Subject: Carton manipulators for our packing halls, 120 a year

Hello,

We run packing halls for flat-pack furniture, and our people lift cartons by hand all day. We want a pneumatic manipulator on a floor pillar, with a tilting carton clamp, guided by one person. We'll take 120 a year. Our own fitters will keep them running, with hand tools and parts that a local dealer stocks.

The cartons measure 930 × 440 × 190 mm and weigh up to 60 kg. They're picked up flat, and some are set down on a long edge. The machine must carry 60 kg at 2,967 mm from the pillar's centre, where the far belt runs 730 mm above the floor. It must lift 1,435 mm from the floor. At floor level and at full height, 2,450 mm of reach will do. The nearest pallet is 900 mm from the pillar's centre.

The pillar stands between lanes, on at most 700 × 700 mm of a 180 mm concrete slab. We can drill for anchors but not dig. Sprinkler pipes hang at 4.2 m. The whole machine should weigh less than 700 kg.

There is compressed air at 8 bar, with short dips, and no electricity at these places. The halls are dry and dusty, 5 to 35 °C. Count on 300 cartons a day, 250 days a year, for ten years.

If the air fails, nothing may fall or drift. A wrong button must never drop a hanging carton. The machine must stay where it is parked. Where moving parts pass fixed ones near the operator's hands, keep the 25 mm finger gap of ISO 13854.

We aim at €19,000 each. You're a steel fabrication and machining shop, so please keep special tooling under €20,000 in all, and plan for a two-man assembly team rather than a line.

Regards,
Head of Site Engineering

## Design

## What the lanes ask for

The 60 kg carton weighs 589 N, which is 1.75 kNm at 2,967 mm. With the machine's own weight I estimate 7.6 kNm at the pillar and 2.9 kNm at an elbow halfway out.

Tilting adds a load case. The carton's centre swings from under the tool's axis to 297 mm beside it: 589 N × 0.297 m = 175 Nm. The tool must hang rigidly.

## Two arms, of which one lifts

| Choice | Alternative | Why it loses |
|---|---|---|
| Fixed arm 1,500 long, then a lifting link of 1,300 | One lifting link of about 2,800 | Tool and carton pull down with about 1,950 N, so it needs 5.5 kNm instead of 2.5, and it can't come in to 900 mm |
| Rigid parallelogram | Rope balancer on a jib | The tilted carton's 175 Nm makes the tool lean |
| Air balance, swung by hand | Electric drives | No electricity on site, and motors on every axis work against €19,000 |
| Welded plate | Cast arms | Patterns for several large castings eat the tooling limit at 120 a year |

The reach is 1,500 + 55 + 1,300 + 112 = 2,967 mm with the link level, which is belt height. The link swings from −40° to +33°. An elbow range of ±150° brings the tool in to 769 mm or less. The link hangs under the arm's tip, so its raised head tops out at 3,775 mm.

## One pressure for every height

The cylinder's rear pin sits 200 below the main pivot. Its rod pushes a lug 732 along the link and 175 below its axis. The cylinder's lever then shrinks almost in step with the load's. One bar gives 306 to 312 N at the tool from the flat carton's landing upward, and 300 N on the lower stop.

- A 160 bore gives 20,106 mm² × 0.7 N/mm² = 14.1 kN at 7 bar, or 2.8 kNm.
- The full load needs 1,950 / 309 = 6.3 bar. A 125 bore would need 10.3 bar, and the supply has 8.
- The pins are only 604 mm apart at the bottom of a 237 mm stroke. A standard ISO cylinder with its eyes is too long, so we make this one.

A 20 mm levelling rod, 130 above the link's pivots, keeps the tool upright. It carries about 4 kN with a tilted carton; its rod ends are rated at 42.5 kN. Each main pivot has two 4206 bearings of 20.8 kN static, which share less than 20 kN at 8 bar.

## Pillar and swivels

The pillar is a 200 × 6 square tube. Its slope at the top is 7.6 kNm × 3 m / EI = 3.9 mrad, or 12 mm at full reach. A 150 tube would give 28 mm, and the 168 mm slew housing wouldn't fit inside. At the hand hole near the top, the nominal stress is about 50 MPa. Four M20 anchors on a 520 square see about 10 kN at worst (7.6 kNm / 0.735 m).

| Swivel | Moment | Bearings | Spindle stress | Brake |
|---|---|---|---|---|
| Slew | 7.6 kNm | 30216, 250 across: 30 kN each | 152 MPa at 80 mm | 445 Nm |
| Elbow | 2.9 kNm | 30214, 62 across: 47 kN each | 96 MPa at 70/40 mm | 375 Nm |
| Tool | tilted carton, 175 Nm | 32008 | low | 165 Nm |

Bearings of the first two sizes have static ratings above 100 kN. Springs apply the brakes with 4,000 N and air releases them, so a loss of air parks these three swivels. The slew brake holds 2 × 0.35 × 4,000 N × 0.159 m = 445 Nm.

## Getting the moment out of the arm

The first arm is a box 180 wide with 5 mm walls. Its ends have 170 mm eyes, through which the inner seams are welded. At the root the side keeps only 21 mm below the eye and 38 mm above, so 15 mm liners stand inside. They lead the moment into 23 mm pads, which are faced in one fixture after welding.

## Gripping, tilting and letting go

Two 63 mm cylinders pull the jaws with 1,960 N each. At an assumed friction of 0.5 they hold 3.3 times the carton's weight. Racks and a pinion keep the jaws centred.

An 80 mm cylinder tilts the clamp with at least 345 Nm at 7 bar. The carton needs 589 N × 0.253 m = 149 Nm, and the rest serves the clamp's own weight.

A blocking valve flanged to the lift cylinder shuts when the air or its signal is lost. Check valves keep the grip. To release, two held buttons lower the balance pressure. The jaws open only after the cylinder has stood below 3.9 bar for a second. The empty tool alone needs about 4.4 bar, so by then something else bears the carton.

## Pieces and processes

| Family | Material | Process | What it asks of the shape |
|---|---|---|---|
| Arm, link, head and tool frames | S355 | Laser-cut, some rolled, welded | Flat plates; stock left on seats faced later |
| Pillar, mast, beam, drop tubes | S355 | Sawn tube | Standard sections |
| Three spindles | 42CrMo4 | Upset forged, turned, ground | Flange at one end |
| Elbow hub, swivel housing | C45 | Turned from heavy tube | Both seats ground |
| Pins | 42CrMo4 | Bright bar, centreless ground | Plain diameter, tapped ends |
| Spacers | 11SMnPb30 | Turned | Plain sleeves |
| Cylinder barrel, caps, piston | 6061-T6 | Honed tube; milled; turned | Lead-ins for the seals |
| Boxes and lids | DC01, 1.5 mm | Laser-cut, folded | Open corners |
| Jaw pads | NR rubber | Die-cut | Flat sheet |

The slew spindle weighs about 18 kg. Turned from solid bar it would start at about 100 kg, which is why simple forging dies get a share of the tooling money.

Bearings, seals, rails, racks, small cylinders, calipers, valves and rotary unions are bought.

## Air lines

Air rises inside the pillar to a rotary union, so the slew is endless. It then passes a filter-regulator, a 10 litre reservoir and a guard valve that vents the system below 6.5 bar. The tubes run inside the arm, the 40 mm bore of the elbow spindle, the link and the drop arm. A five-passage union serves the tool. No tube carries the lift cylinder's pressure.

## Building and mending it

The frames are welded, machined and painted first. The three bearing units are preloaded on the bench. The pillar is plumbed on jack screws and anchored, then takes its head with the slew unit. Arm, elbow, link, lift cylinder, drop tube, mast and clamp follow. Covered hand holes reach both unions, and each swivel has a grease nipple.

## Check against the brief

| Target | Verdict |
|---|---|
| 60 kg at 2,967 mm | Reach met at belt height; 6.3 bar needed of 8; structure to be load-tested |
| 1,435 mm lift | Missed by up to 12 mm at full load: the link gives 708 mm above level and 727 below it, but the pillar leans, mostly under the machine's own weight, so the lift cylinder needs about 2 mm more stroke |
| 2,450 mm reach at floor and top | Met: 2,745 and 2,757 flat; 2,684 when an upright carton lands |
| Pallet at 900 mm | Met: 769 mm at worst |
| Carton size, tilting | Met: the pads open 190 mm each; 90° of tilt |
| Base 700 × 700 mm | Met: 600 × 600 |
| Slab | Anchor pull to be tested |
| Under 4.2 m | Met: 3,775 mm |
| Under 700 kg | Estimated at 520 to 600 kg; to be weighed |
| Air only, short dips | No electrics; the reservoir's 15 normal litres to be tested |
| Dust, 5 to 35 °C | The pivots' ball bearings are sealed, each swivel has a lip seal and the lift rod has a gaiter; NBR seals suit the temperature; wear of the open racks, rails and rod ends to be tested |
| One person | Swung from one handlebar; hand forces to be measured |
| Safe on air loss, no dropped carton, parking | To be tested. Lift and grip hang on trapped air, and the lift's own brake holds only 280 N of the 1,950 N. Leakage must be worked out first; if the lift can drift, it needs a stronger brake, and if the grip can fade, the jaws need a lock |
| 25 mm finger gap | Met at the handle's stays: 25.5 mm to the tilting parts. The stays' bolt heads on the tilt axis end 98.9 mm from the tool's middle and the jaw cylinders' rear caps start at 125 mm, which leaves 26.1 mm; with the cylinders and their jaw bridges 3 mm further in, it would be only 23 mm. Jaws and links to be assessed |
| 750,000 cycles | Missed by the tip seam, see below; fatigue at the pillar's hand hole and welds to be worked out; all else to be tested |
| Repair by own fitters | Served by dealer-stock bearings and bolted units; the lift cylinder's metal parts come from us, not from a dealer. Question to the buyer: would a spare set in your own store do? |
| €19,000, tooling €20,000, two-man team | Not costed: parts, dies and hours must be priced before release; welded plate, hand swinging and bench-built units serve them |

Two weak spots remain:

- **Tip seam.** The moment at the arm's tip reverses as the elbow swings. I estimate a stress range of 43 MPa in a usual cycle, against 45 MPa for a million cycles. The widest usual swing gives 76 MPa, or 200,000 cycles, so a station that always works that way falls short. A safety factor of 1.35, for a joint that hangs over people, leaves even the usual cycle only 470,000. The seam needs regular inspection. The liners must also be thicker, and both they and the sides welded through to the pad, so that the seam lasts 750,000 cycles on the widest swing with that factor; the liners' thickness and the preparation of these seams are still to be worked out, and their life to be shown. The model that follows doesn't have this cure, which holds up its release.
- **Upright cartons at the floor.** One bar gives only 302 N there, so at 6.3 bar a full carton feels nearly 50 N heavy. That comes from using a single balance pressure, and it stays open. The load regulator's upper stop would have to rise to 1,950 / 302 = 6.5 bar, the guard valve's threshold, so both settings must be worked out anew.

design.py (build123d, millimetres) builds the pieces and their assembly, and ends with product, the parts list, where each made piece names the folder of its shop programs. Its other words: bodies: what moves as one, the first standing still; joins: how the copies of a body hold; joints: a tree, each at 0 in the pose drawn; stops: copies that meet at the end of a range; loops: pins that close a linkage; couples: gears, screws, belts and cables; springs: their two ends; order: each copy with the way it comes from, and how far; show: about six seconds of the product at work; stands: false if it is held, hung or bolted down; mounted: what a wall, door or bench holds; carries: the load of its use; yearly: how many are made in a year; spec: the ratings, loads, sizes and flows of such a product; drives: what moves each axis; tools: tool points with their payload; harnesses: wires and cables with their ends, holds and runs, cut to length. Part 1 of 5:

FILE: design.py
"""Pillar-mounted pneumatic manipulator with a tilting carton clamp: 60 kg at 2,967 mm, 1,435 mm of lift."""
import math
from collections import namedtuple

from build123d import *


SLEW, ELBOW, LIFT, SWIVEL = 51, -58, -6, 45
ELBOW_SWING, LIFT_SWING, TILT_SWING = 150, (-40, 33), 90  # an upright carton lands 25 mm before the lift's lower stop
LIFT_LANDED = -34  # a flat carton stands on the floor

# Threads and fits
PITCH = {4: 0.7, 5: 0.8, 6: 1, 8: 1.25, 10: 1.5, 12: 1.75, 16: 2, 20: 2.5}
CLEAR = {4: 4.5, 5: 5.5, 6: 6.6, 8: 9, 10: 11, 12: 13.5, 16: 17.5, 20: 22}
COARSE = {8: 10, 10: 12}  # ISO 273 coarse holes, where a unit is lined up as it is bolted on
FLATS = {5: 8, 6: 10, 8: 13, 10: 16, 12: 18, 16: 24, 20: 30, 30: 46}
FINE = 1.5  # pitch of the fine threads M16 and M20
G12, G12_PITCH, G12_CORE = 20.955, 1.814, 19.1  # ISO 228 G1/2
G38, G38_PITCH, G38_CORE = 16.66, 1.337, 15.25  # ISO 228 G3/8
G18, G18_PITCH = 9.73, 0.907  # ISO 228 G1/8
JOURNAL, SEAT_FIT, BOSS_FIT = 0.02, 0.05, 0.03  # m5 to n5 in the taper roller bearings, P6 to P7 round them and round the ball bearings
SLIDING = 0.03  # g6 under the cone that the locknut sets; the other cone passes over it to its own seat
PIN_PLAY, PIN_CLEAR, WELD_PLAY, LEAD_IN = 0.02, 0.5, 0.4, 0.5
PILOT_PLAY = 1  # round a spigot in a cut and painted hole
SHIM, PIN_SHORT = 1, 1  # shims, chosen at assembly, fill each welded fork; its pin is shorter, so that the end washers clamp the stack
SKIM, RAIL_SKIM = 3, 0.5  # milled off a plate's seat, and ground off a tube under its rail, after welding
SLEEVE_D, SLEEVE_WALL, SLEEVE_HOLE = 14, 2.5, 14.2  # sleeves keep bolts from crushing a tube
NIPPLE_D, NIPPLE_THREAD, NIPPLE_SPARE = 6, 8, 28  # DIN 71412 grease nipples; their holes are drilled on through the wall

# Base and pillar
BASE, BASE_T, ANCHOR_PITCH = 600, 25, 520
ANCHOR_L = 85  # the resin anchors are drawn from the floor up
JACK_D, JACK_PITCH = 16, (ANCHOR_PITCH - 90, ANCHOR_PITCH)  # set screws plumb the pillar before the base is grouted
PILLAR, PILLAR_R = 200, 18
PILLAR_WALL = 6
GUSSET_OUT, GUSSET_H, GUSSET_T, GUSSET_Y = 135, 420, 10, 60
GUSSET_EYE, GUSSET_EYE_D = (76, 110), 45
SPLICE_Z, PILLAR_TOP = 2690, 3025
FLANGE_D, FLANGE_T, FLANGE_PCD = 276, 15, 244
FLANGE_ANGLES = [face + step for face in range(0, 360, 90) for step in (-16, 0, 16)]
PILLAR_L = SPLICE_Z - FLANGE_T - BASE_T
HEAD_TUBE_L = PILLAR_TOP - SPLICE_Z - 2 * FLANGE_T
INLET_Y, INLET_Z, INLET_PLATE, INLET_T, INLET_SCREWS, INLET_HOLE = -50, 1770, (50, 90), 20, 66, 30
STAY_Z, STAY_D, UNION_FLAT, STAY_GROMMET = 2790, 16, 26, (20, 15)  # the slew union's torque stay floats in rubber
HATCH, HATCH_T, HATCH_HOLE, HATCH_SCREWS = 140, 3, 120, 112  # to the union and the slew locknut
STAY_L = PILLAR / 2 + HATCH_T + 3 - UNION_FLAT

# Taper roller bearings: bore, outside, width, cone width, cup width; lip seals: shaft, bore, width
B30216, B30214, B32008 = (80, 140, 28.25, 26, 22), (70, 125, 26.25, 24, 21), (40, 68, 19, 19, 14.5)
CORNER = {B30216: 2.5, B30214: 2, B32008: 1}  # of the cone's bore, and the radius at the spindle's shoulder behind it
FLANGE_R = 2.5  # where a spindle meets its flange
SLEW_SEAL, ELBOW_SEAL, SWIVEL_SEAL = (110, 140, 12), (100, 125, 12), (50, 68, 8)
SLEW_NUT, ELBOW_NUT, SWIVEL_NUT = (80, 2, 105, 16), (70, 2, 92, 14), (40, 1.5, 58, 11)  # thread, pitch, outside, height

# Slew hub and elbow hub; heights above the floor
DISC_T, SLEW_DISC_D, ELBOW_DISC_D = 8, 340, 290  # the slew caliper runs 8 mm clear of the pillar's flange
PAD_D, PAD_T, PAD_PCD, PAD_BOLTS, PAD_THREAD, SPIGOT_D, SPIGOT_H = 228, 23, 204, 12, 16, 90, 5
PAD_SKIM, PAD_SEAT, PAD_SPARE = 2, PAD_D / 2 + 6, 2  # both pads are faced on the welded arm; pitches drilled past their threads
RIM_SCREW, RIM_THREAD = (8, 12), 16  # in the root pad, under each eye
SHIELD_T, SHIELD_GAP = 1, 0.6  # keep the grease in the lower bearings
ROOT_PAD_Z, TIP_PAD_Z = 3165, 3190
HOUSING_D, HOUSING_NECK, HOUSING_BORE, HOUSING_Z = 168, 176, 128, (2868, 3140)
HOUSING_FLANGE_D, HOUSING_FLANGE_T = 270, 20
HOUSING_SEAT_Z = PILLAR_TOP + DISC_T + HOUSING_FLANGE_T
SLEW_CONES, SLEW_END_Z, SLEW_FLANGE_T = (2874, 3124), 2854, 22
HUB_D, HUB_BORE, HUB_Z, HUB_SPIGOT = 180, 114, (3085, 3166), (134, 3)
HUB_PCD, HUB_THREAD, HUB_SEAT = 154, 20, HUB_D + 10
HUB_ANGLES = [end + step for end in (0, 180) for step in (-30, -15, 15, 30)]
ELBOW_CONES, ELBOW_END_Z, ELBOW_FLANGE_T, ELBOW_BORE = (3089, 3151), 3066, 14, 40
RETAINER = (65, 62, 2.5, 3070)  # DIN 471: shaft, groove, thickness, height
SLEW_NIPPLE_Z, HUB_NIPPLE_Z = 3088, sum(ELBOW_CONES) / 2
CALIPER_BACK, CALIPER_W, CALIPER_SCREWS, CALIPER_PAD_X, PAD_GAP = 54, 48, 24, -11, 0.5
CALIPER_PORT, CHAMBER_D, CHAMBER_H, CHAMBER_BORE, BRAKE_PAD = (15, 48, 42), 76, 44, 70, (18, 40)
POST_W, POST_T, POST_OVER, WASHER_T = 50, 15, 16, 1.6  # the calipers' posts
ELBOW_POST_W, ELBOW_POST_T, ELBOW_POST_OVER = 60, 40, 28  # its sides cover the stop buffers' ends, clear of the caliper
STOP_BUFFER, STOP_END_D = (43, 38, 8, 16), 33  # diameter, height, screw, its length; it takes the 100 J of a swing at 1 m/s with 10 kN
STOP_BLOCK, STOP_Z, STOP_THREAD = (40, 35), 7, 20  # above the tip pad's seat, so that the raised link's brake passes under it
STOP_LUG_W, TIP_SEAT = 50, ELBOW_DISC_D / 2 + 10
STOP_R = ELBOW_DISC_D / 2 + CALIPER_BACK + ELBOW_POST_T / 2
SLEW_DISC_Z, ELBOW_DISC_Z = PILLAR_TOP + DISC_T / 2, TIP_PAD_Z - DISC_T / 2
POST_H, ELBOW_POST_H, SLEW_POST_H = 101, ELBOW_DISC_Z - HUB_Z[0] - SKIM, ROOT_PAD_Z - PAD_SKIM - SLEW_DISC_Z

# First arm. Outlines are rounds (x, z, radius) joined by tangents; a negative radius is hollow.
ARM, ARM_W, ARM_T, ARM_Z = 1500, 180, 5, ROOT_PAD_Z + PAD_T
ARM_REAR, TIP_RISE = -100, TIP_PAD_Z - ROOT_PAD_Z
ROOT_EYE, TIP_EYE, ARM_EYE_D = (0, 106), (ARM, 125), 170
ARM_EAR, ARM_EAR_R = (285, 17), 28
ROOT_SOLE, ROOT_SOLE_W = 200, ARM_W + 16  # the root pad runs on under the sides, the liners and the bottom skin
ARM_BELLY = [(ROOT_SOLE, 0, 0), (860, 62 - 3000, -3000), (1400, TIP_RISE, 0)]
ARM_NOSE, ARM_CROWN, ARM_SHOULDER = (*TIP_EYE, 112), (590, 288 - 3000, 3000), (ARM_REAR + 70, 152, 70)
NOSE_FOOT, LINER_FOOT = 70, (-93, 62)  # from the elbow's axis: the sides run out to the tip pad's rim; the liners stand between the skins' ends
ARM_BACK = [(ARM + NOSE_FOOT, TIP_RISE, 0), ARM_NOSE, ARM_CROWN, ARM_SHOULDER, (ARM_REAR, 0, 0)]
ROOT_LINER_T, TIP_LINER_T, LINER_EYE_D, LINER_REACH, LINER_INSET = 15, 15, 156, 95, ARM_T + 0.1
HOSE_Y, HOSE_Z, HOSE_HOLE = 8, 3275, 80  # the hoses' way into the rear box
ARM_TIE_X, ARM_GROMMET_X, TIE_SLOT, TIE_PITCH = 260, 380, (12, 6), 20

# Rear box and reservoir; both swing 8 mm clear of the slew disc
SHEET_T, LID_H, LID_PLAY, BOX_INSET, BOX_PILLAR_D, BOX_THREAD = 1.5, 18, 0.5, 22, 14, 16
REAR_BOX, REAR_BOX_AT = (340, 400, 148), (-184, 120, 3215)  # wide, high, deep; the middle of its floor
FRAME_T, FRAME_BAR = 6, 44
BOX_CHEEK_Y, TANK_CHEEK_Y, BOX_CHEEK_SLOTS = 82, -64, ((48, 104), (140, 50))  # the slots' heights and lengths
TANK_D, TANK_L, TANK_AT, TANK_LUGS = 180, 480, (-211, -165, 3130), 240
MANIFOLD_AT, GUARD_AT, FILTER_AT, VALVE_SCREWS = (-43, 52), (2, 88), (-80, -75), 40  # on the box's floor
BOWL_Z, DRAIN_D = 70, 20  # the filter's bowl drains through the box's underside
REAR_GROMMET, SMALL_GROMMET, LARGE_GROMMET = (REAR_BOX[0] / 2, 152, 36), (25, 16), (40, 32)

# Hanger, lifting link and levelling rod; x and z from the main pivot
PIVOT_X, PIVOT_Z, LINK, LEVEL_GAP, CRANK = 55, 2895, 1300, 130, 200
HANGER_IN, HANGER_T, HANGER_TOP_T, HANGER_TAIL = 104, 15, 15, 247
HANGER_TOP = HUB_Z[0] - HANGER_TOP_T - PIVOT_Z
HANGER_OUTLINE = [(0, -CRANK, 54), (76, -102, -66), (0, 0, 55), (52, 68, -26), (0, LEVEL_GAP, 45), (-150, HANGER_TOP, 0), (135, 25, 315)]
HANGER_SLOT = ((-88, 108), (-110, 5), (-84, -100)), 30
LINK_W, LINK_T, LINK_SKIN, LINK_R, LUG = 100, 5, 5, 48, (732, -175)
LINK_CROWN = (700, 72 - 4000, 4000)
LINK_OUTLINE = [(0, 0, LINK_R), (572, -LINK_R - 100, -100), (*LUG, 44), (880, -172, -95), (LINK, 0, LINK_R), LINK_CROWN]
LINK_OPEN, LINK_LIP, LINK_TIE_X = 135, 100, 114  # the skins end short of the pivots, where the hoses go in and out
BRAKE_HOSE_AT = (130, -22)  # from the lift brake
HOSE_BRIDGE, HOSE_BRIDGE_AT, HOSE_BRIDGE_LEAN = (20, 4), (-81, 0, 118), 33
DOUBLER_D, DOUBLER_T = 70, 8
PIN_D, SMALL_PIN_D, PIN_THREAD = 30, 20, 26
B4206, CIRCLIP = (30, 62, 20), (65, 2)  # DIN 472: groove, thickness
BOSS_D, BOSS_LIP, HEAD_BOSS_L = 80, 5, 86
SPACER_D, SMALL_SPACER_D = 38, 26
RING_L = (HANGER_IN - LINK_W) / 2 + BOSS_LIP - SHIM
ROD_END_20, ROD_END_30 = (20, 25, 18, 46, 35, 77, 33, 27.5, 30), (30, 37, 25, 70, 51, 110, 51, 40, 41)  # ISO 12240-4
LEVEL_ROD_D, LEVEL_ROD_START, LEVEL_THREAD = 20, 50, 45
ROD_BRAKE_X, ROD_BRAKE_SCREWS, ROD_BRAKE_PAD_Z, ROD_BRAKE_FOOT = 250, (104, 50), 58, 7

# Lift cylinder; along its axis from the rear pin
BORE, BARREL_D, BARREL_L = 160, 170, 317
BARREL_LEAD, BARREL_LEAD_ANGLE = 3.5, 20  # ISO 3601-2 lead-in for the O-rings and the piston's seal
CAP, CAP_T, CAP_R, CAP_SPIGOT, CAP_X = 180, 30, 20, 12, 95
O_RING, O_GROOVE = (155, 3), (4, 4)  # bore, cord; above the cap's face, width
TIE_ROD_D, TIE_ROD_PITCH, TIE_ROD_IN, TIE_ROD_OUT, TIE_ROD_THREAD = 12, 140, 20, 18, 25
PORT_OFFSET = 60
BALANCER, BALANCER_Y, BALANCER_SCREWS, BALANCER_THREAD = (80, 44, 40), -66, 66, 14  # the lift's valves are flanged on the rear cap
AIR_WAY, PORT_SEAL, PORT_SEAT = 11, (14, 2), (18, 1.5)  # the O-ring's bore and cord; its seat's diameter and depth
FOOT, FOOT_T, FOOT_SCREWS, FOOT_THREAD, EYE_CHEEK_T, EYE_CHEEK_Y = (136, 84), 12, (110, 50), 22, 10, 24
PISTON_L, PISTON_SEAL, GUIDE_BAND, MAGNET = 40, (144, 27, 8), (157, 3, 12), (150, 18, 5)  # groove diameter, start, width
ROD_D, ROD_L, ROD_INNER, ROD_OUTER = 35, 287, (16, 1.5, 24), (30, 2, 64)  # its threads: size, pitch, length
ROD_BUSH, WIPER, PISTON_THREAD = (39, 30), (45, 7), 27  # the thread is blind, so that no air passes it
BUFFER_D, BUFFER_BORE, BUFFER_T = 96, 44, 8
GAITER_D, GAITER_ROOT, GAITER_FOLDS, GAITER_CUFF = 80, 62, 20, (58, 38, 15, 47)  # the cuff's diameter, bore, length and distance from the rod's eye
GAITER_FLANGE, GAITER_FLANGE_T, GAITER_SCREWS, GAITER_THREAD = 78, 3, 64, 12
BARREL_X = CAP_X + CAP_T
FRONT_X = BARREL_X + BARREL_L + CAP_T
TIE_ROD_L = TIE_ROD_IN + BARREL_L + CAP_T + TIE_ROD_OUT
PISTON_TO_EYE = 459

# Head, drop arm and swivel; z from the link's outer pivot
DROP_X, DROP, DROP_WALL, TUBE_R, HEAD_T, HEAD_SKIN = 112, 80, 4, 8, 8, 5
HEAD_Z, COLLAR_Z, SWIVEL_Z = -60, -280, -695
HEAD_BACK = [(DROP_X + DROP / 2, HEAD_Z, 0), (DROP_X + DROP / 2 - 140, 32, 140), (0, LEVEL_GAP + 42, 0)]
HEAD_OUTLINE = [*HEAD_BACK[:2], (0, LEVEL_GAP, 42), (-62, 68, -36), (0, 0, 50), (DROP_X - DROP / 2, HEAD_Z, 0)]
HEAD_SLOT = ((78, 92), (96, 52), (100, 6)), 22
COLLAR, COLLAR_T, COLLAR_SCREWS = 116, 10, 92
SWIVEL_FLANGE_D, SWIVEL_FLANGE_T, SWIVEL_PCD, SWIVEL_D, SWIVEL_BORE, SWIVEL_DISC_D = 124, 12, 106, 80, 60, 140
SWIVEL_CONES, SWIVEL_TOP, SWIVEL_NOSE, SWIVEL_WAY = (-833, -692), -663, (36, 16), 22  # the locknut stands clear of the housing
CARRIER_D, CARRIER_L, CARRIER_SEAT, CARRIER_WAY, CARRIER_PLAY = 60, 80, 14, 28, 0.1  # carries the union on the spindle's nose
UNION_Z, UNION_SPIGOT, UNION_SCREW_Z = SWIVEL_TOP - CARRIER_SEAT + CARRIER_L, 44, -540
HAND_HOLE, HAND_HOLE_Z, COVER, COVER_SCREWS = (110, 52), -440, (150, 62, 2), 130  # to the union's upper ports
SWIVEL_PILOT = 72
SWIVEL_NIPPLE_Z = -755
UNION_BOSS, UNION_GROMMET = 32.5, (14, 9)  # a screw's head in rubber keeps the union's stator from turning
TOOL_Z, TOOL_FLANGE_D, TOOL_FLANGE_T, TOOL_PCD, TOOL_SPIGOT = -942, 150, 12, 120, 34
SWIVEL_DISC_Z = TOOL_Z + POST_H

# Tool; x toward the operator, y along the clamp's beam
TOP_PLATE_T, TOP_PLATE_FRONT = 15, 82
MAST, MAST_WALL, MAST_X, MAST_END = (60, 100), 4, -45, -1858
MAST_TOP, MAST_FRONT, MAST_BACK = TOOL_Z - TOP_PLATE_T, MAST_X - MAST[0] / 2, MAST_X + MAST[0] / 2
MAST_GUSSET, MAST_GUSSET_T, MAST_GUSSET_Y, MAST_GUSSET_EYES = (100, 190), 5, 37, ((36, -50, 40), (21, -126, 24))
MAST_PAD, MAST_PAD_Z, STRAP, STRAP_SCREWS = (100, 820, 6), -1385, (100, 18, 2), 60
STRAP_ZS = [-1020 - 157 * k for k in range(5)]
CONTROL_BOX, CONTROL_BOX_AT, CROSS_T, CROSS_BAR = (396, 300, 126), (100, 0, -812), 6, 34
ISLAND_AT, ISLAND_SCREWS, REGULATOR_XS, REGULATOR_Y, REGULATOR_SCREWS = (0, -20), 240, (-81, -27, 27, 81), 100, 30  # the last is the run valve
GAUGE_AT, GAUGE_D = (82, -96), 40
LOAD_KNOB_Z, LOAD_NECK, PANEL_NUT = 91, (30, 12), (38, 7)  # the load regulator's knob hangs under its gauge
CONTROL_GROMMETS, CONTROL_PORT_Z = (-128, -56, 56, 128), 55
BOX_PLUGS, BOX_PLUG_D = (276, 268), 10  # shut the unused fixing holes in the box's back
HANDLE_POST, HANDLE_POST_WALL, HANDLE_POST_X, HANDLE_POST_Z = 50, 2.5, 365, (-2060, -1200)  # it ends above the underside of an upright carton
STRUT, STRUT_WALL, STRUT_Z, STRUT_SLOPE = (30, 40), 2.5, -1026, 37
HANDLE_X, HANDLE_Z, HANDLE_D, HANDLE_WALL, HANDLE_L, GRIP_L = 475, -1440, 28, 2, 620, 125
HANDLE_PLATE, HANDLE_PLATE_T, HANDLE_CHEEK_T, HANDLE_CHEEK_Y, HANDLE_PITCH = (150, 130), 8, 6, 58, 50
HANDLE_HOLES = [HANDLE_Z + HANDLE_PITCH * (k + 0.5) for k in range(-4, 2)]
STATION, STATION_Z, STATION_SCREWS, BUTTON_YS = (84, 340, 46), HANDLE_Z + 58, 84, (-145, -105, 105, 145)
START_Y = 52
SELECTOR_Y, STOP_BOX, STOP_BOX_Z, STOP_BOX_SCREWS, STOP_BOX_FOOT = -52, (50, 60, 44), -1960, 76, 8  # the second stop is in reach while the tool is high
TIE_MOUNT, MAST_TIE_ZS, GUSSET_TIE, POST_TIE = (20, 5), (-1210, -1400), (18, -1055), (9, -1720)
HANDLE_PLATE_X = HANDLE_POST_X + HANDLE_POST / 2

# ISO 15552 cylinders, and size 25 profile rails
Iso = namedtuple("Iso", "bore side body cap screws screw collar rod shoulder thread thread_l")
JAW_ISO, TILT_ISO = Iso(63, 75, 321, 40.5, 56.5, 8, 27, 20, 37, 16, 32), Iso(80, 94, 328, 43, 72, 10, 34, 25, 46, 20, 40)
ISO_COLLAR, ISO_STROKE = 45, 200
JAW_RAIL, TILT_RAIL = (380, 6), (300, 5)  # length, holes
RAIL_H, RAIL_PITCH, CARRIAGE_SCREWS, NUT_STRIP = 40, 60, (35, 35), (20, 8)

# Tilt drive
TILT_Z, TILT_CYLINDER_X, SHELF_Z, SHELF_T, SHELF_SEAT = -1820, 75, -1485, 15, 110
SLIDER_PIN, CRANK_PIN = (TILT_CYLINDER_X, -1600), (170, -1882)
SLIDER_Z, SLIDER_W, SLIDER_UP, SLIDER_DOWN, SLIDER_DEEP, SLIDER_THREAD = SLIDER_PIN[1], 79, 51, 32, 73, 25
TILT_RAIL_Z = SLIDER_Z - ISO_STROKE / 2
TILT_SEAT_L = TILT_RAIL_Z + TILT_RAIL[0] / 2 + 4 - MAST_END
TILT_T, TILT_LINK_BOW, TILT_LINK_W, TILT_BUSH, MAST_BUSH_D = 10, (186, -1722), 44, (23, 30, 1.5), 32
CRANK_Y = MAST[1] / 2 + TILT_BUSH[2] + 0.5
TILT_LINK_Y = SLIDER_W / 2 + 0.5
TILT_PIN_L, SLIDER_PIN_L = 2 * (CRANK_Y + TILT_T) + 1, 2 * CRANK_Y
STAY_T, STAY_W, FINGER_GAP = 5, 32, 25  # ISO 13854, between the stays and all that tilts past them
STAY_Y = TILT_PIN_L / 2 + FINGER_GAP

# Clamp; the jaws' sizes run from the pad's face and the carriage's face
BEAM, BEAM_WALL, BEAM_L, BEAM_TOP = (60, 40), 4, 1200, -1885
SADDLE_T, SADDLE_L, SADDLE_BOLTS = 8, 210, (28, 170)
APRON, APRON_Y, APRON_SCREW_YS = (310, 38, 6), 65, (90, 145, 200)  # the aprons widen the beam's seat under the saddle
SENSOR_AT, SENSOR_SCREWS, SENSOR_HOLE = (-105, -180), 44, 22
SENSOR_GUARD, SENSOR_GUARD_T, SENSOR_GUARD_X = (110, 78, 60), 2, (-30, 22)  # wide at the fold and at the ends, high
CLAMP_AXIS_Z, MOUNT_Y, MOUNT_T, MOUNT_W = -1838, 446, 10, 80  # the jaw cylinders' rear caps pass the stays' bolt heads at 26 mm
GRIP_Y, GRIP_RESERVE, JAW_RAIL_Y, JAW_CARRIAGES = 465, 10, 410, (-100, -186)
JAW_SEAT_Y = JAW_RAIL_Y - JAW_RAIL[0] / 2 - 4
JAW_Z = BEAM_TOP - BEAM[1] + RAIL_SKIM - RAIL_H
JAW_W, JAW_H, JAW_T, JAW_BEND, JAW_REACH, JAW_PAD_T = 440, 200, 5, 10, 230, 5
JAW_EYES, JAW_EYE_D, JAW_EYE_Z, JAW_SLOT = 210, 100, -115, (110, 26)
PAD_CORNER, PAD_SCREW_XS, PAD_SCREW_PITCH, PAD_SCREW_SUNK = 6, (66, 190), 65, 0.5  # the screws' heads are drawn down into the rubber
JAW_CHEEK_T, JAW_CHEEK_IN, BRIDGE_T, BRIDGE_H, JAW_NUT_H = 5, 86, 10, 56, 8
# Each jaw floats on its cylinder's rod, by 2.25 mm and 2.5 degrees each way: the rod pulls through a spherical washer
COUPLER_D, COUPLER_HEAD, COUPLER_PLAY, BRIDGE_HOLE, ROD_WASHER = 20.5, 10, 0.7, 25, (17, 30, 3)
BALL_WASHER, BALL_SEAT, BALL_PAIR = (21, 36, 27), (23.2, 36, 7.5), 10.3  # DIN 6319 C: bore, outside, ball's radius; D: bore, outside, height; both together
COUPLER_L = COUPLER_PLAY + BRIDGE_T + BALL_PAIR
JAW_ROD_Y = MOUNT_Y + JAW_ISO.shoulder + JAW_NUT_H + ROD_WASHER[2] + GRIP_RESERVE - GRIP_Y
MODULE, PINION_TEETH, PRESSURE_ANGLE, BACKLASH = 1.5, 36, 20, 0.15  # a pinion between two racks keeps the jaws centred
RACK, RACK_L, RACK_TIP, RACK_HOLES = 15, 500, -210, (246, 278)  # from the pinion's axis
PINION_R = MODULE * PINION_TEETH / 2
RACK_BACK = PINION_R - MODULE + RACK
PINION_BAR, PINION_HUB_D, ROLLER_D = (130, 40, 20), 28, 19
# The pinion turns on an ISO 7379 screw, which bears both cylinders' pull when one jaw is held: shoulder, thread and head, each by diameter and length
PINION_PIN, PINION_THREAD, PINION_HEAD = (16, 20), (12, 18), (24, 11)
ROLLER_STUD, ROLLER_POCKET = (8, 20, 10), (22, 9)  # KR 19: shank in 8 H7, its length, its thread; room for its nut and a socket
CARTON, CARTON_TOP = (440, 2 * GRIP_Y, 190), JAW_Z - 13
CARTON_R, CARTON_BAND, CARTON_BAND_Y = 4, (12, 0.5), 205

X, Y, Z = Vector(1, 0, 0), Vector(0, 1, 0), Vector(0, 0, 1)
ON_FLOOR = (Align.CENTER, Align.CENTER, Align.MIN)
HANGING = (Align.CENTER, Align.CENTER, Align.MAX)
SIDES = (1, -1)


# Sketches and features that many pieces share

def polar(diameter, angles):
    return [(diameter / 2 * math.cos(math.radians(a)), diameter / 2 * math.sin(math.radians(a))) for a in angles]


def bolt_circle(diameter, count, start=0):
    return polar(diameter, [start + 360 * k / count for k in range(count)])


def corners(width, height):
    return [(a * width / 2, b * height / 2) for a in SIDES for b in SIDES]


FLANGE_HOLES = polar(FLANGE_PCD, FLANGE_ANGLES)
PAD_HOLES = bolt_circle(PAD_PCD, PAD_BOLTS, 15)
FIXTURE_HOLES = corners(120, 60)  # hold the pads down while they are faced
HUB_HOLES = polar(HUB_PCD, HUB_ANGLES)
SWIVEL_HOLES = bolt_circle(SWIVEL_PCD, 4)
TOOL_HOLES = bolt_circle(TOOL_PCD, 6, 30)
RACK_SCREWS = [(RACK_BACK - 6, y) for y in RACK_HOLES]
ROLLERS = [(s * (RACK_BACK + ROLLER_D / 2), 0) for s in SIDES]
JAW_PAD_HOLES = [(s * x, JAW_EYE_Z + k * PAD_SCREW_PITCH) for s in SIDES for x, rows in zip(PAD_SCREW_XS, (SIDES, (-1, 0, 1))) for k in rows]


def rail_steps(rail):
    return [RAIL_PITCH * (k - (rail[1] - 1) / 2) for k in range(rail[1])]


def box_screws(box):
    return corners(box[0] - 2 * BOX_INSET, box[1] - 2 * BOX_INSET)


def tangent(first, second, inset=0):
    """The straight from one round to the next, anticlockwise round the piece, and set in by inset."""
    a, b = Vector(*first[:2]), Vector(*second[:2])
    along = (b - a).normalized()
    lean = (second[2] - first[2]) / (b - a).length
    inward = along * lean + Z.cross(along) * math.sqrt(1 - lean ** 2)
    return a - inward * (first[2] - inset), b - inward * (second[2] - inset)


def run_of(rounds, inset=0):
    """Straights and arcs along a row of rounds."""
    straights = [tangent(a, b, inset) for a, b in zip(rounds, rounds[1:])]
    edges = [Edge.make_line(*straights[0])]
    for (a, b), (c, d) in zip(straights, straights[1:]):
        if (c - b).length > 1e-6:
            edges.append(Edge.make_tangent_arc(b, b - a, c))
        edges.append(Edge.make_line(c, d))
    return edges


def outline(rounds):
    return Face(Wire(run_of([*rounds, *rounds[:2]])[:-1]))


def band(rounds, thickness):
    """The edge view of a sheet that is bent along a row of rounds."""
    outer, inner = run_of(rounds), run_of(rounds, thickness)
    return Face(Wire([*outer, Edge.make_line(outer[-1] @ 1, inner[-1] @ 1), *inner[::-1], Edge.make_line(inner[0] @ 0, outer[0] @ 0)]))


def point_on(straight, x):
    a, b = straight
    return a + (b - a) * ((x - a.X) / (b.X - a.X))


def half_section(*points):
    """Half the section of a turned piece, from (diameter, z) corners; a third number chamfers that corner, or rounds it if it is negative."""
    spots = [Vector(p[0] / 2, 0, p[1]) for p in points]
    edges, ends = [], []
    for k, (point, spot) in enumerate(zip(points, spots)):
        cut = point[2] if len(point) > 2 else 0
        a, b = (spot + (other - spot).normalized() * abs(cut) for other in (spots[k - 1], spots[(k + 1) % len(spots)]))
        ends.append((a, b))
        edges.append([Edge.make_line(a, b) if cut > 0 else Edge.make_tangent_arc(a, spot - a, b)] if cut else [])
    return Face(Wire([edge for corner, (_, b), (a, _) in zip(edges, ends, ends[1:] + ends[:1]) for edge in (*corner, *([Edge.make_line(b, a)] if a != b else []))]))


def tap_drill(size, pitch=None):
    return {G12: G12_CORE, G38: G38_CORE}.get(size) or round(size - (pitch or PITCH[size]) + 0.01, 1)


def tapped_hole(size, depth, pitch=None, spare=3):
    """A blind thread below z = 0, drilled some pitches deeper, with the drill's point."""
    core, deep = tap_drill(size, pitch), depth + spare * (pitch or PITCH[size])
    return Solid.revolve(half_section((0, 0), (size, 0), (size, -depth), (core, -depth), (core, -deep), (0, -deep - 0.3 * core)), 360, Axis.Z)


def at(origin, z=Z, x=None):
    """A place whose z axis points along z."""
    return Location(Plane(origin=origin, z_dir=z, x_dir=x if x is not None else Y if abs(Vector(z).X) > 0.9 else X))


def seat_on(straight, x):
    """A place on a sloping skin."""
    rise = (straight[1] - straight[0]).normalized()
    return at((x, 0, point_on(straight, x).Y), (-rise.Y, 0, rise.X), (rise.X, 0, rise.Y))


LINK_REAR_SLOPE = tangent(LINK_CROWN, LINK_OUTLINE[0])
LINK_FRONT_SLOPE = tangent(LINK_OUTLINE[-2], LINK_CROWN)
ROD_BRAKE_SEAT = seat_on(LINK_REAR_SLOPE[::-1], ROD_BRAKE_X)
ARM_TIE_SEAT, ARM_GROMMET_SEAT = (seat_on(tangent(*ARM_BELLY[:2]), x) for x in (ARM_TIE_X, ARM_GROMMET_X))
STOP_MITRE = 180 - ELBOW_SWING
STOP_SEATS = [Rot(0, 0, s * STOP_MITRE) * at((STOP_R, -s * (ELBOW_POST_W / 2 + STOP_BUFFER[1]), STOP_Z), s * Y) for s in SIDES]
STOP_X, STOP_Y, _ = STOP_SEATS[0].position
RIM_SEATS = [at((0, s * PAD_D / 2, PAD_T / 2), s * Y) for s in SIDES]
SLEW_NIPPLE, HUB_NIPPLE, SWIVEL_NIPPLE = (at((0, -d / 2, z), -Y) for d, z in ((HOUSING_NECK, SLEW_NIPPLE_Z - HOUSING_SEAT_Z), (HUB_D, HUB_NIPPLE_Z - HUB_Z[0]), (SWIVEL_D, SWIVEL_NIPPLE_Z - SWIVEL_Z)))


# Base and pillar

def make_base_plate():
    with BuildPart() as plate:
        with BuildSketch():
            RectangleRounded(BASE, BASE, 20)
            Circle(30, mode=Mode.SUBTRACT)  # vent and drain
            with GridLocations(ANCHOR_PITCH, ANCHOR_PITCH, 2, 2):
                Circle(CLEAR[20] / 2, mode=Mode.SUBTRACT)
        extrude(amount=BASE_T)
        with GridLocations(*JACK_PITCH, 2, 2):
            Hole(JACK_D / 2)
    return plate.part


def make_gusset():
    with BuildPart() as gusset:
        with BuildSketch():
            Polygon((12, 0), (GUSSET_OUT, 0), (GUSSET_OUT, 80), (18, GUSSET_H), (0, GUSSET_H), (0, 12), align=None)
            with Locations(GUSSET_EYE):
                Circle(GUSSET_EYE_D / 2, mode=Mode.SUBTRACT)
        extrude(amount=GUSSET_T)
    return gusset.part


def tube_section(width, height, wall, radius):
    with BuildSketch() as section:
        RectangleRounded(width, height, radius)
        RectangleRounded(width - 2 * wall, height - 2 * wall, radius - wall, mode=Mode.SUBTRACT)
    return section.sketch


def make_pillar_tube():
    with BuildPart() as tube:
        extrude(tube_section(PILLAR, PILLAR, PILLAR_WALL, PILLAR_R), PILLAR_L)
        with Locations(at((-PILLAR / 2, INLET_Y, INLET_Z - BASE_T), -X)):
            Hole(INLET_HOLE / 2, PILLAR_WALL)
            with GridLocations(0, INLET_SCREWS, 1, 2):
                Hole(6 / 2, PILLAR_WALL)
    return tube.part


def make_head_tube():
    with BuildPart() as tube:
        extrude(tube_section(PILLAR, PILLAR, PILLAR_WALL, PILLAR_R), HEAD_TUBE_L)
        with Locations(at((-PILLAR / 2, 0, STAY_Z - SPLICE_Z - FLANGE_T), -X)):  # hand hole
            Hole(HATCH_HOLE / 2, PILLAR_WALL)
            with GridLocations(HATCH_SCREWS, HATCH_SCREWS, 2, 2):
                Hole(6 / 2, PILLAR_WALL)
    return tube.part


def make_hatch():
    with BuildPart() as cover:
        with BuildSketch():
            RectangleRounded(HATCH, HATCH, 14)
            Circle(STAY_GROMMET[0] / 2, mode=Mode.SUBTRACT)
            with GridLocations(HATCH_SCREWS, HATCH_SCREWS, 2, 2):
                Circle(CLEAR[6] / 2, mode=Mode.SUBTRACT)
        extrude(amount=HATCH_T)
    return cover.part


def pillar_ring(diameter, thickness, play=PILOT_PLAY):
    with BuildPart() as ring:
        with BuildSketch():
            Circle(diameter / 2)
            Circle((HOUSING_D + play) / 2, mode=Mode.SUBTRACT)
            with Locations(*FLANGE_HOLES):
                Circle(CLEAR[12] / 2, mode=Mode.SUBTRACT)
        extrude(amount=thickness)
    return ring.part


def make_pillar_flange():
    return pillar_ring(FLANGE_D, FLANGE_T)


def make_housing_flange():
    return pillar_ring(HOUSING_FLANGE_D, HOUSING_FLANGE_T, play=WELD_PLAY)


def make_slew_disc():
    return pillar_ring(SLEW_DISC_D, DISC_T)


def make_inlet_plate():
    with BuildPart() as plate:
        with BuildSketch():
            RectangleRounded(*INLET_PLATE, 10)
            Circle(G12 / 2, mode=Mode.SUBTRACT)
            with GridLocations(0, INLET_SCREWS, 1, 2):
                Circle(CLEAR[6] / 2, mode=Mode.SUBTRACT)
        extrude(amount=INLET_T)
    return plate.part


def sleeve(outside, inside, length, edge=0.3):
    with BuildPart() as ring:
        revolve(half_section((inside, 0, edge), (outside, 0, edge), (outside, length, edge), (inside, length, edge)), Axis.Z)
    return ring.part


def make_union_stay():
    return sleeve(STAY_D, CLEAR[8], STAY_L)


# Slew hub and elbow hub

def make_slew_housing():
    """z = 0 is the shoulder that sits on its flange."""
    low, high = (z - HOUSING_SEAT_Z for z in HOUSING_Z)
    seat, width = B30216[1] - SEAT_FIT, B30216[2]
    lower, upper = SLEW_CONES[0] + width - HOUSING_SEAT_Z, SLEW_CONES[1] - width - HOUSING_SEAT_Z
    with BuildPart() as housing:
        revolve(half_section((seat, low, 1), (HOUSING_D, low, 1), (HOUSING_D, 0), (HOUSING_NECK, 0), (HOUSING_NECK, high, 3), (seat, high, 1),
                             (seat, upper), (HOUSING_BORE, upper), (HOUSING_BORE, lower), (seat, lower)), Axis.Z)
        with Locations(SLEW_NIPPLE):
            add(tapped_hole(NIPPLE_D, NIPPLE_THREAD, spare=NIPPLE_SPARE), mode=Mode.SUBTRACT)
    return housing.part


def relief(size, pitch):
    """Diameter and width of the groove in which a thread ends."""
    return size - 1.5 * pitch, 2 * pitch


def journals(bearing, start, shoulder):
    """Corners from the sliding seat at the locknut to the pressed seat and its rounded shoulder."""
    size, _, width, _, _ = bearing
    step = shoulder + math.copysign(round(width) + 2, start - shoulder)
    return [(size - SLIDING, start), (size - SLIDING, step), (size + JOURNAL, step), (size + JOURNAL, shoulder, -CORNER[bearing])]


def make_slew_spindle():
    """z = 0 is the face under the root pad. The bore is the air's way, with G1/2 at both ends."""
    size, pitch, _, _ = SLEW_NUT
    end, lower, upper = (z - ROOT_PAD_Z for z in (SLEW_END_Z, *SLEW_CONES))
    groove, wide = relief(size, pitch)
    with BuildPart() as spindle:
        revolve(half_section((G12, end), (size, end, 1.5), (size, lower), (groove, lower), (groove, lower + wide), *journals(B30216, lower + wide, upper),
                             (size + 14, upper), (size + 14, upper + 2), (SLEW_SEAL[0], upper + 2, 1), (SLEW_SEAL[0], -SLEW_FLANGE_T, -FLANGE_R),
                             (PAD_D, -SLEW_FLANGE_T, 1), (PAD_D, 0, 1), (SPIGOT_D, 0), (SPIGOT_D, SPIGOT_H, 1), (G12, SPIGOT_H),
                             (G12, SPIGOT_H - PAD_THREAD), (G12_CORE, SPIGOT_H - PAD_THREAD), (G12_CORE, end + PAD_THREAD), (G12, end + PAD_THREAD)), Axis.Z)
        with Locations(*PAD_HOLES):
            Hole(CLEAR[10] / 2)
    return spindle.part


def make_elbow_spindle():
    """z = 0 is the face under the brake disc. The hoses pass through the bore."""
    size, pitch, _, _ = ELBOW_NUT
    nose, clip_d, clip_t, clip_z = RETAINER
    end, clip, lower, upper = (z - TIP_PAD_Z + DISC_T for z in (ELBOW_END_Z, clip_z, *ELBOW_CONES))
    groove, wide = relief(size, pitch)
    flange, top = -ELBOW_FLANGE_T, DISC_T + SPIGOT_H
    with BuildPart() as spindle:
        revolve(half_section((ELBOW_BORE, end, 3), (nose, end, 1), (nose, clip), (clip_d, clip), (clip_d, clip + clip_t + 0.15), (nose, clip + clip_t + 0.15),
                             (nose, clip + 4), (size, clip + 4, 1.5), (size, lower), (groove, lower), (groove, lower + wide), *journals(B30214, lower + wide, upper),
                             (size + 14, upper), (size + 14, upper + 2), (ELBOW_SEAL[0], upper + 2, 1), (ELBOW_SEAL[0], flange, -FLANGE_R),
                             (PAD_D, flange, 1), (PAD_D, 0, 1), (SPIGOT_D, 0), (SPIGOT_D, top, 1), (ELBOW_BORE, top, 3)), Axis.Z)
        with Locations(*PAD_HOLES):
            Hole(CLEAR[10] / 2)
    return spindle.part


def make_elbow_hub():
    """z = 0 is the face on the hanger."""
    seat, width = B30214[1] - SEAT_FIT, B30214[2]
    high, lower, upper = (z - HUB_Z[0] for z in (HUB_Z[1], ELBOW_CONES[0] + width, ELBOW_CONES[1] - width))
    pilot, drop = HUB_SPIGOT
    with BuildPart() as hub:
        revolve(half_section((seat, -drop, 1), (pilot, -drop, 1), (pilot, 0), (HUB_D, 0, 1), (HUB_D, high, 2), (seat, high, 1),
                             (seat, upper), (HUB_BORE, upper), (HUB_BORE, lower), (seat, lower)), Axis.Z)
        with Locations(HUB_NIPPLE):
            add(tapped_hole(NIPPLE_D, NIPPLE_THREAD, spare=NIPPLE_SPARE), mode=Mode.SUBTRACT)
        with Locations(*[at(spot, -Z) for spot in HUB_HOLES]):
            add(tapped_hole(10, HUB_THREAD), mode=Mode.SUBTRACT)
    return hub.part


def grease_shield(bearing):
    with BuildPart() as shield:
        Cylinder(bearing[1] / 2 - SHIELD_GAP, SHIELD_T, align=ON_FLOOR)
        Hole((bearing[0] + WELD_PLAY) / 2)
    return shield.part


def make_slew_shield():
    return grease_shield(B30216)


def make_elbow_shield():
    return grease_shield(B30214)


def make_elbow_disc():
    with BuildPart() as disc:
        with BuildSketch():
            Circle(ELBOW_DISC_D / 2)
            Circle((SPIGOT_D + PILOT_PLAY) / 2, mode=Mode.SUBTRACT)
            with Locations(*PAD_HOLES):
                Circle(CLEAR[10] / 2, mode=Mode.SUBTRACT)
        extrude(amount=DISC_T)
    return disc.part


def post(height):
    with BuildPart() as plate:
        with BuildSketch() as shape:
            Rectangle(POST_W, height + POST_OVER, align=(Align.CENTER, Align.MIN))
            fillet(shape.vertices().group_by(Axis.Y)[-1], 4)
            with Locations((0, height)), GridLocations(CALIPER_SCREWS, 0, 2, 1):
                Circle(COARSE[8] / 2, mode=Mode.SUBTRACT)
        extrude(amount=POST_T)
    return plate.part


def make_slew_caliper_post():
    return post(SLEW_POST_H)


def make_elbow_post():
    with BuildPart() as bar:
        Box(ELBOW_POST_T, ELBOW_POST_W, ELBOW_POST_H + ELBOW_POST_OVER, align=ON_FLOOR)
        with Locations(at((0, 0, ELBOW_POST_H), X)), GridLocations(CALIPER_SCREWS, 0, 2, 1):
            Hole(COARSE[8] / 2)
    return bar.part


def make_stop_block():
    """A bar, whose mitred ends back the elbow's two stop buffers."""
    ends = [Pos(0, 0, s * STOP_Y) * Rot(0, 90 - s * (90 + STOP_MITRE), 0) for s in SIDES]
    with BuildPart() as block:
        Box(*STOP_BLOCK, 2 * (STOP_Y + STOP_BLOCK[0]))
        for end in ends:
            split(bisect_by=Plane(end), keep=Keep.BOTTOM)
        with Locations(*ends):
            add(tapped_hole(STOP_BUFFER[2], STOP_THREAD), mode=Mode.SUBTRACT)
    return block.part


def make_caliper_post():
    return post(POST_H)


# First arm

def make_arm_side():
    with BuildPart() as side:
        with BuildSketch():
            add(outline(ARM_BELLY + ARM_BACK))
            with Locations(ARM_EAR):
                Circle(ARM_EAR_R)
            with Locations(ROOT_EYE, TIP_EYE):
                Circle(ARM_EYE_D / 2, mode=Mode.SUBTRACT)
        extrude(amount=ARM_T)
    return side.part


def liner(rounds, eye, thickness):
    """A plate inside the arm's side that leads the moment round the eye into the pad."""
    with BuildPart() as plate:
        with BuildSketch():
            add(outline(rounds))
            with Locations(eye):
                Circle(LINER_EYE_D / 2, mode=Mode.SUBTRACT)
        extrude(amount=thickness)
    return plate.part


def make_root_liner():
    x, z, radius = ARM_SHOULDER
    top = ARM_CROWN[1] + math.sqrt((ARM_CROWN[2] - LINER_INSET) ** 2 - (ARM_CROWN[0] - LINER_REACH) ** 2)
    return liner([(ARM_REAR + LINER_INSET, 0, 0), (ROOT_SOLE - 20, 0, 0), (ROOT_SOLE - 20, 15, 0), (LINER_REACH, top, 0), (x, z, radius - LINER_INSET)], ROOT_EYE, ROOT_LINER_T)


def make_tip_liner():
    x, z, radius = ARM_NOSE
    top = point_on(tangent(ARM_NOSE, ARM_CROWN, LINER_INSET), x - LINER_REACH)
    return liner([*[(x + end, TIP_RISE, 0) for end in LINER_FOOT], (x, z, radius - LINER_INSET), (top.X, top.Y, 0), (x - 130, 135, 50)], TIP_EYE, TIP_LINER_T)


def make_arm_top():
    """One strip, rolled round the nose, over the crown and down the rear."""
    with BuildPart() as skin:
        with BuildSketch(Plane.XZ):
            add(band(ARM_BACK, ARM_T))
        extrude(amount=ARM_W / 2 - ARM_T, both=True)
        with Locations(at((ARM_REAR, HOSE_Y, HOSE_Z - ARM_Z), -X)):
            Hole(HOSE_HOLE / 2, ARM_T)
    return skin.part


def make_arm_bottom():
    with BuildPart() as skin:
        with BuildSketch(Plane.XZ):
            add(band(ARM_BELLY, ARM_T))
        extrude(amount=ARM_W / 2 - ARM_T, both=True)
        with BuildSketch(ARM_TIE_SEAT):
            with GridLocations(0, TIE_PITCH, 1, 2):  # a bridge for a cable tie
                SlotOverall(*TIE_SLOT)
        extrude(amount=ARM_T, mode=Mode.SUBTRACT)
        with Locations(ARM_GROMMET_SEAT):
            Hole(SMALL_GROMMET[0] / 2)
    return skin.part


def arm_pad(tab, seat):
    """z = 0 is the faced seat. Beyond it, the tab's underside stays as rolled."""
    with BuildPart() as pad:
        with BuildSketch():
            Circle(PAD_D / 2)
            add(outline(tab))
            Circle((SPIGOT_D + PILOT_PLAY) / 2, mode=Mode.SUBTRACT)
        extrude(amount=PAD_T)
        extrude(split(pad.faces().sort_by(Axis.Z)[0], Plane.YZ.offset(seat), mode=Mode.PRIVATE), PAD_SKIM, -Z)
        with Locations(*FIXTURE_HOLES):
            Hole(CLEAR[6] / 2)
        with Locations(*[at(spot, -Z) for spot in PAD_HOLES]):
            add(tapped_hole(10, PAD_THREAD, spare=PAD_SPARE), mode=Mode.SUBTRACT)
    return pad.part


def make_root_pad():
    side, end = ROOT_SOLE_W / 2, SLEW_DISC_D / 2 + CALIPER_BACK + POST_T
    with BuildPart() as pad:
        add(arm_pad([(0, -side, 0), (ROOT_SOLE - 4, 12 - side, 12), (end, -POST_W / 2, 10), (end, POST_W / 2, 10), (ROOT_SOLE - 4, side - 12, 12), (0, side, 0)], PAD_SEAT))
        with Locations(*RIM_SEATS):
            add(tapped_hole(RIM_SCREW[0], RIM_THREAD), mode=Mode.SUBTRACT)
    return pad.part


def make_tip_pad():
    """The stop block is welded on the end of its lug"""
    side, end = STOP_LUG_W / 2, STOP_X - STOP_BLOCK[0] / 2
    return arm_pad([(0, -side, 0), (end, -side, 0), (end, side, 0), (0, side, 0)], TIP_SEAT)


def make_box_frame():
    """Two bars behind the rear box, and a web between them through which the hoses pass."""
    width, height, _ = REAR_BOX
    web = BOX_CHEEK_Y - TANK_CHEEK_Y + 8
    edge = REAR_BOX_AT[1] - TANK_CHEEK_Y
    with BuildPart() as frame:
        with BuildSketch():
            with GridLocations(0, height - FRAME_BAR, 1, 2):
                SlotOverall(width, FRAME_BAR)
            with Locations((edge - web / 2, 0)):
                Rectangle(web, height)
            with Locations((REAR_BOX_AT[1] - HOSE_Y, 0)), GridLocations(0, 2 * (HOSE_Z - REAR_BOX_AT[2]), 1, 2):
                Circle(HOSE_HOLE / 2, mode=Mode.SUBTRACT)
            with Locations(*box_screws(REAR_BOX)):
                Circle(CLEAR[6] / 2, mode=Mode.SUBTRACT)
        extrude(amount=FRAME_T)
    return frame.part


def make_box_cheek():
    rear = REAR_BOX_AT[0] + FRAME_T
    with BuildPart() as cheek:
        with BuildSketch():
            Polygon((ARM_REAR, 8), (ARM_REAR, 148), (rear, 205), (rear, -90), (rear + 20, -90), (ARM_REAR - 20, 8), align=None)
            for z, length in BOX_CHEEK_SLOTS:
                with Locations((rear + 30, z)):
                    SlotOverall(length, 26, rotation=90, mode=Mode.SUBTRACT)
        extrude(amount=FRAME_T)
    return cheek.part


def make_tank_cheek():
    x, z = TANK_AT[0], TANK_AT[2] - ARM_Z
    with BuildPart() as cheek:
        with BuildSketch():
            add(outline([(ARM_REAR, 8, 0), (ARM_REAR, 148, 0), (x, 118, 30), (x, z - TANK_LUGS / 2, 30), (x + 34, -100, 0), (ARM_REAR - 20, 8, 0)]))
            with Locations((x, z)), GridLocations(0, TANK_LUGS, 1, 2):
                Circle(CLEAR[10] / 2, mode=Mode.SUBTRACT)
        extrude(amount=FRAME_T)
    return cheek.part


# Boxes

def tray(width, height, depth):
    """A sheet with four sides folded up."""
    bend = 2 * SHEET_T
    with BuildPart() as pan:
        for plane, across, along in ((Plane.XZ, width, height), (Plane.YZ, height, width)):
            with BuildSketch(plane):
                add(band([(-across / 2, depth, 0), (bend - across / 2, bend, bend), (across / 2 - bend, bend, bend), (across / 2, depth, 0)], SHEET_T))
            extrude(amount=along / 2 - bend, both=True)
    return pan.part


MANIFOLD_SCREWS = [(MANIFOLD_AT[0], MANIFOLD_AT[1] + s * VALVE_SCREWS / 2) for s in SIDES]
GUARD_SCREWS = [(GUARD_AT[0] + s * VALVE_SCREWS / 2, GUARD_AT[1]) for s in SIDES]
FILTER_SCREWS = [(FILTER_AT[0] + s * VALVE_SCREWS / 2, FILTER_AT[1]) for s in SIDES]

ISLAND_HOLES = [(ISLAND_AT[0] + s * ISLAND_SCREWS / 2, ISLAND_AT[1]) for s in SIDES]
REGULATOR_HOLES = [(x + s * REGULATOR_SCREWS / 2, REGULATOR_Y) for x in REGULATOR_XS for s in SIDES]
LOAD_SEAT = at((GAUGE_AT[0], -CONTROL_BOX[1] / 2, LOAD_KNOB_Z), -Y)


def make_rear_box():
    with BuildPart() as box:
        add(tray(*REAR_BOX))
        with Locations(*box_screws(REAR_BOX), *MANIFOLD_SCREWS, *GUARD_SCREWS, *FILTER_SCREWS):
            Hole(CLEAR[6] / 2)
        with Locations((REAR_BOX_AT[1] - HOSE_Y, HOSE_Z - REAR_BOX_AT[2])):
            Hole(HOSE_HOLE / 2 + 4)
        with Locations(at((FILTER_AT[0], -REAR_BOX[1] / 2, SHEET_T + BOWL_Z), -Y)):
            Hole(DRAIN_D / 2, SHEET_T)
        with Locations(at(REAR_GROMMET, X)):
            Hole(LARGE_GROMMET[0] / 2, SHEET_T)
    return box.part


def make_control_box():
    with BuildPart() as box:
        add(tray(*CONTROL_BOX))
        with Locations(*box_screws(CONTROL_BOX), *ISLAND_HOLES, *REGULATOR_HOLES):
            Hole(CLEAR[6] / 2)
        with GridLocations(*BOX_PLUGS, 2, 2):
            Hole(BOX_PLUG_D / 2)
        with Locations(*[at((x, -CONTROL_BOX[1] / 2, CONTROL_PORT_Z), -Y) for x in CONTROL_GROMMETS]):
            Hole(LARGE_GROMMET[0] / 2, SHEET_T)
        with Locations(LOAD_SEAT):
            Hole((LOAD_NECK[0] + PILOT_PLAY) / 2, SHEET_T)
    return box.part


def lid(box):
    with BuildPart() as cover:
        add(tray(box[0] + 2 * (SHEET_T + LID_PLAY), box[1] + 2 * (SHEET_T + LID_PLAY), LID_H))
        with Locations(*box_screws(box)):
            Hole(CLEAR[6] / 2)
    return cover.part


def make_rear_lid():
    return lid(REAR_BOX)


def make_control_lid():
    with BuildPart() as cover:
        add(lid(CONTROL_BOX))
        with Locations((GAUGE_AT[0], -GAUGE_AT[1])):
            Hole(GAUGE_D / 2 + PILOT_PLAY)
    return cover.part


def lid_pillar(box):
    with BuildPart() as pillar:
        Cylinder(BOX_PILLAR_D / 2, box[2], align=ON_FLOOR)
        with Locations(at((0, 0, 0), -Z), at((0, 0, box[2]))):
            add(tapped_hole(6, BOX_THREAD), mode=Mode.SUBTRACT)
    return pillar.part


def make_rear_lid_pillar():
    return lid_pillar(REAR_BOX)


def make_control_lid_pillar():
    return lid_pillar(CONTROL_BOX)


# Hanger, lifting link and their pins

def make_hanger_top():
    with BuildPart() as plate:
        with BuildSketch():
            add(outline([(0, 0, HUB_D / 2), (-70, 50, 28), (12 - HANGER_TAIL, 28, 12), (12 - HANGER_TAIL, -28, 12), (-70, -50, 28)]))
            Circle((HUB_SPIGOT[0] + PILOT_PLAY) / 2, mode=Mode.SUBTRACT)
            with Locations(*HUB_HOLES):
                Circle(CLEAR[10] / 2, mode=Mode.SUBTRACT)
        extrude(amount=HANGER_TOP_T + SKIM)
        with Locations((0, 0, HANGER_TOP_T)):
            Box(HUB_SEAT, HUB_SEAT, SKIM, align=ON_FLOOR, mode=Mode.SUBTRACT)
    return plate.part


def make_hanger_cheek():
    with BuildPart() as cheek:
        with BuildSketch():
            add(outline(HANGER_OUTLINE))
            SlotArc(Edge.make_three_point_arc(*HANGER_SLOT[0]), HANGER_SLOT[1], mode=Mode.SUBTRACT)
        extrude(amount=HANGER_T)
        with Locations((0, 0), (0, -CRANK)):
            Hole(PIN_D / 2)
        with Locations((0, LEVEL_GAP)):
            Hole(SMALL_PIN_D / 2)
    return cheek.part


def make_hose_bridge():
    with BuildPart() as bridge:
        Box(HANGER_IN, *HOSE_BRIDGE, align=ON_FLOOR)
    return bridge.part


def make_link_side():
    with BuildPart() as side:
        with BuildSketch():
            add(outline(LINK_OUTLINE))
            Circle((BOSS_D + WELD_PLAY) / 2, mode=Mode.SUBTRACT)
        extrude(amount=LINK_T)
        with Locations(LUG, (LINK, 0)):
            Hole(PIN_D / 2)
    return side.part


def make_link_top():
    front, rear = point_on(LINK_FRONT_SLOPE, LINK - LINK_OPEN), point_on(LINK_REAR_SLOPE, LINK_OPEN)
    with BuildPart() as skin:
        with BuildSketch(Plane.XZ):
            add(band([(front.X, front.Y, 0), LINK_CROWN, (rear.X, rear.Y, 0)], LINK_SKIN))
        extrude(amount=LINK_W / 2 - LINK_T, both=True)
        with Locations(ROD_BRAKE_SEAT), GridLocations(*ROD_BRAKE_SCREWS, 2, 2):
            Hole(5 / 2, LINK_SKIN + 1)
        with Locations(ROD_BRAKE_SEAT * Pos(BRAKE_HOSE_AT)):
            Hole(SMALL_GROMMET[0] / 2)
    return skin.part


def make_link_bottom():
    with BuildPart() as skin:
        with BuildSketch():
            with Locations((LINK_LIP, 0)):
                Rectangle(LINK - LINK_OPEN - LINK_LIP, LINK_W - 2 * LINK_T, align=(Align.MIN, Align.CENTER))
            with Locations((LINK_TIE_X, 0)), GridLocations(0, TIE_PITCH, 1, 2):  # a bridge for a cable tie
                SlotOverall(*TIE_SLOT, mode=Mode.SUBTRACT)
        extrude(amount=LINK_SKIN)
    return skin.part


def make_doubler():
    with BuildPart() as ring:
        Cylinder(DOUBLER_D / 2, DOUBLER_T, align=ON_FLOOR)
        Hole(PIN_D / 2)
    return ring.part


def boss(length):
    """Takes two double-row bearings 4206 between DIN 472 circlips."""
    seat, (groove, clip) = B4206[1] - BOSS_FIT, CIRCLIP
    near = BOSS_LIP - clip - 0.15
    with BuildPart() as tube:
        revolve(half_section((seat, 0, LEAD_IN), (BOSS_D, 0, LEAD_IN), (BOSS_D, length, LEAD_IN), (seat, length, LEAD_IN),
                             (seat, length - near), (groove, length - near), (groove, length - BOSS_LIP), (seat, length - BOSS_LIP),
                             (seat, BOSS_LIP), (groove, BOSS_LIP), (groove, near), (seat, near)), Axis.Z)
    return tube.part


def make_pivot_boss():
    return boss(LINK_W)


def make_head_boss():
    return boss(HEAD_BOSS_L)


def pin(diameter, length, thread, play=PIN_PLAY):
    with BuildPart() as shaft:
        Cylinder((diameter - play) / 2, length, align=ON_FLOOR)
        chamfer(shaft.edges().filter_by(GeomType.CIRCLE), 1)
        with Locations(at((0, 0, 0), -Z), at((0, 0, length))):
            add(tapped_hole(thread, PIN_THREAD), mode=Mode.SUBTRACT)
    return shaft.part


def make_hanger_pin():
    return pin(PIN_D, HANGER_IN + 2 * HANGER_T - PIN_SHORT, 12)


def make_link_pin():
    return pin(PIN_D, LINK_W + 2 * DOUBLER_T - PIN_SHORT, 12)


def make_rear_level_pin():
    return pin(SMALL_PIN_D, HANGER_IN + 2 * HANGER_T - PIN_SHORT, 10)


def make_front_level_pin():
    return pin(SMALL_PIN_D, DROP - PIN_SHORT, 10)


def make_pivot_spacer():
    return sleeve(SPACER_D, PIN_D + PIN_CLEAR, LINK_W - 2 * (BOSS_LIP + B4206[2]))


def make_head_spacer():
    return sleeve(SPACER_D, PIN_D + PIN_CLEAR, HEAD_BOSS_L - 2 * (BOSS_LIP + B4206[2]))


def make_distance_ring():
    return sleeve(SPACER_D, PIN_D + PIN_CLEAR, RING_L)


def make_lug_spacer():
    return sleeve(SPACER_D, PIN_D + PIN_CLEAR, (LINK_W - 2 * LINK_T - ROD_END_30[1]) / 2 - SHIM)


def make_rear_level_spacer():
    return sleeve(SMALL_SPACER_D, SMALL_PIN_D + PIN_CLEAR, (HANGER_IN - ROD_END_20[1]) / 2 - SHIM)


def make_front_level_spacer():
    return sleeve(SMALL_SPACER_D, SMALL_PIN_D + PIN_CLEAR, (DROP - 2 * HEAD_T - ROD_END_20[1]) / 2 - SHIM)


def threaded_bar(diameter, length):
    with BuildPart() as bar:
        Cylinder(diameter / 2, length, align=ON_FLOOR)
        chamfer(bar.edges().filter_by(GeomType.CIRCLE), 1)
    return bar.part


def make_levelling_rod():
    return threaded_bar(LEVEL_ROD_D, LINK - 2 * LEVEL_ROD_START)


# Lift cylinder

def make_tie_rod():
    return threaded_bar(TIE_ROD_D, TIE_ROD_L)


def make_barrel():
    mouth = BORE + 2 * BARREL_LEAD * math.tan(math.radians(BARREL_LEAD_ANGLE))
    with BuildPart() as barrel:
        revolve(half_section((BORE, BARREL_LEAD), (mouth, 0), (BARREL_D, 0, LEAD_IN), (BARREL_D, BARREL_L, LEAD_IN), (mouth, BARREL_L), (BORE, BARREL_L - BARREL_LEAD)), Axis.Z)
    return barrel.part
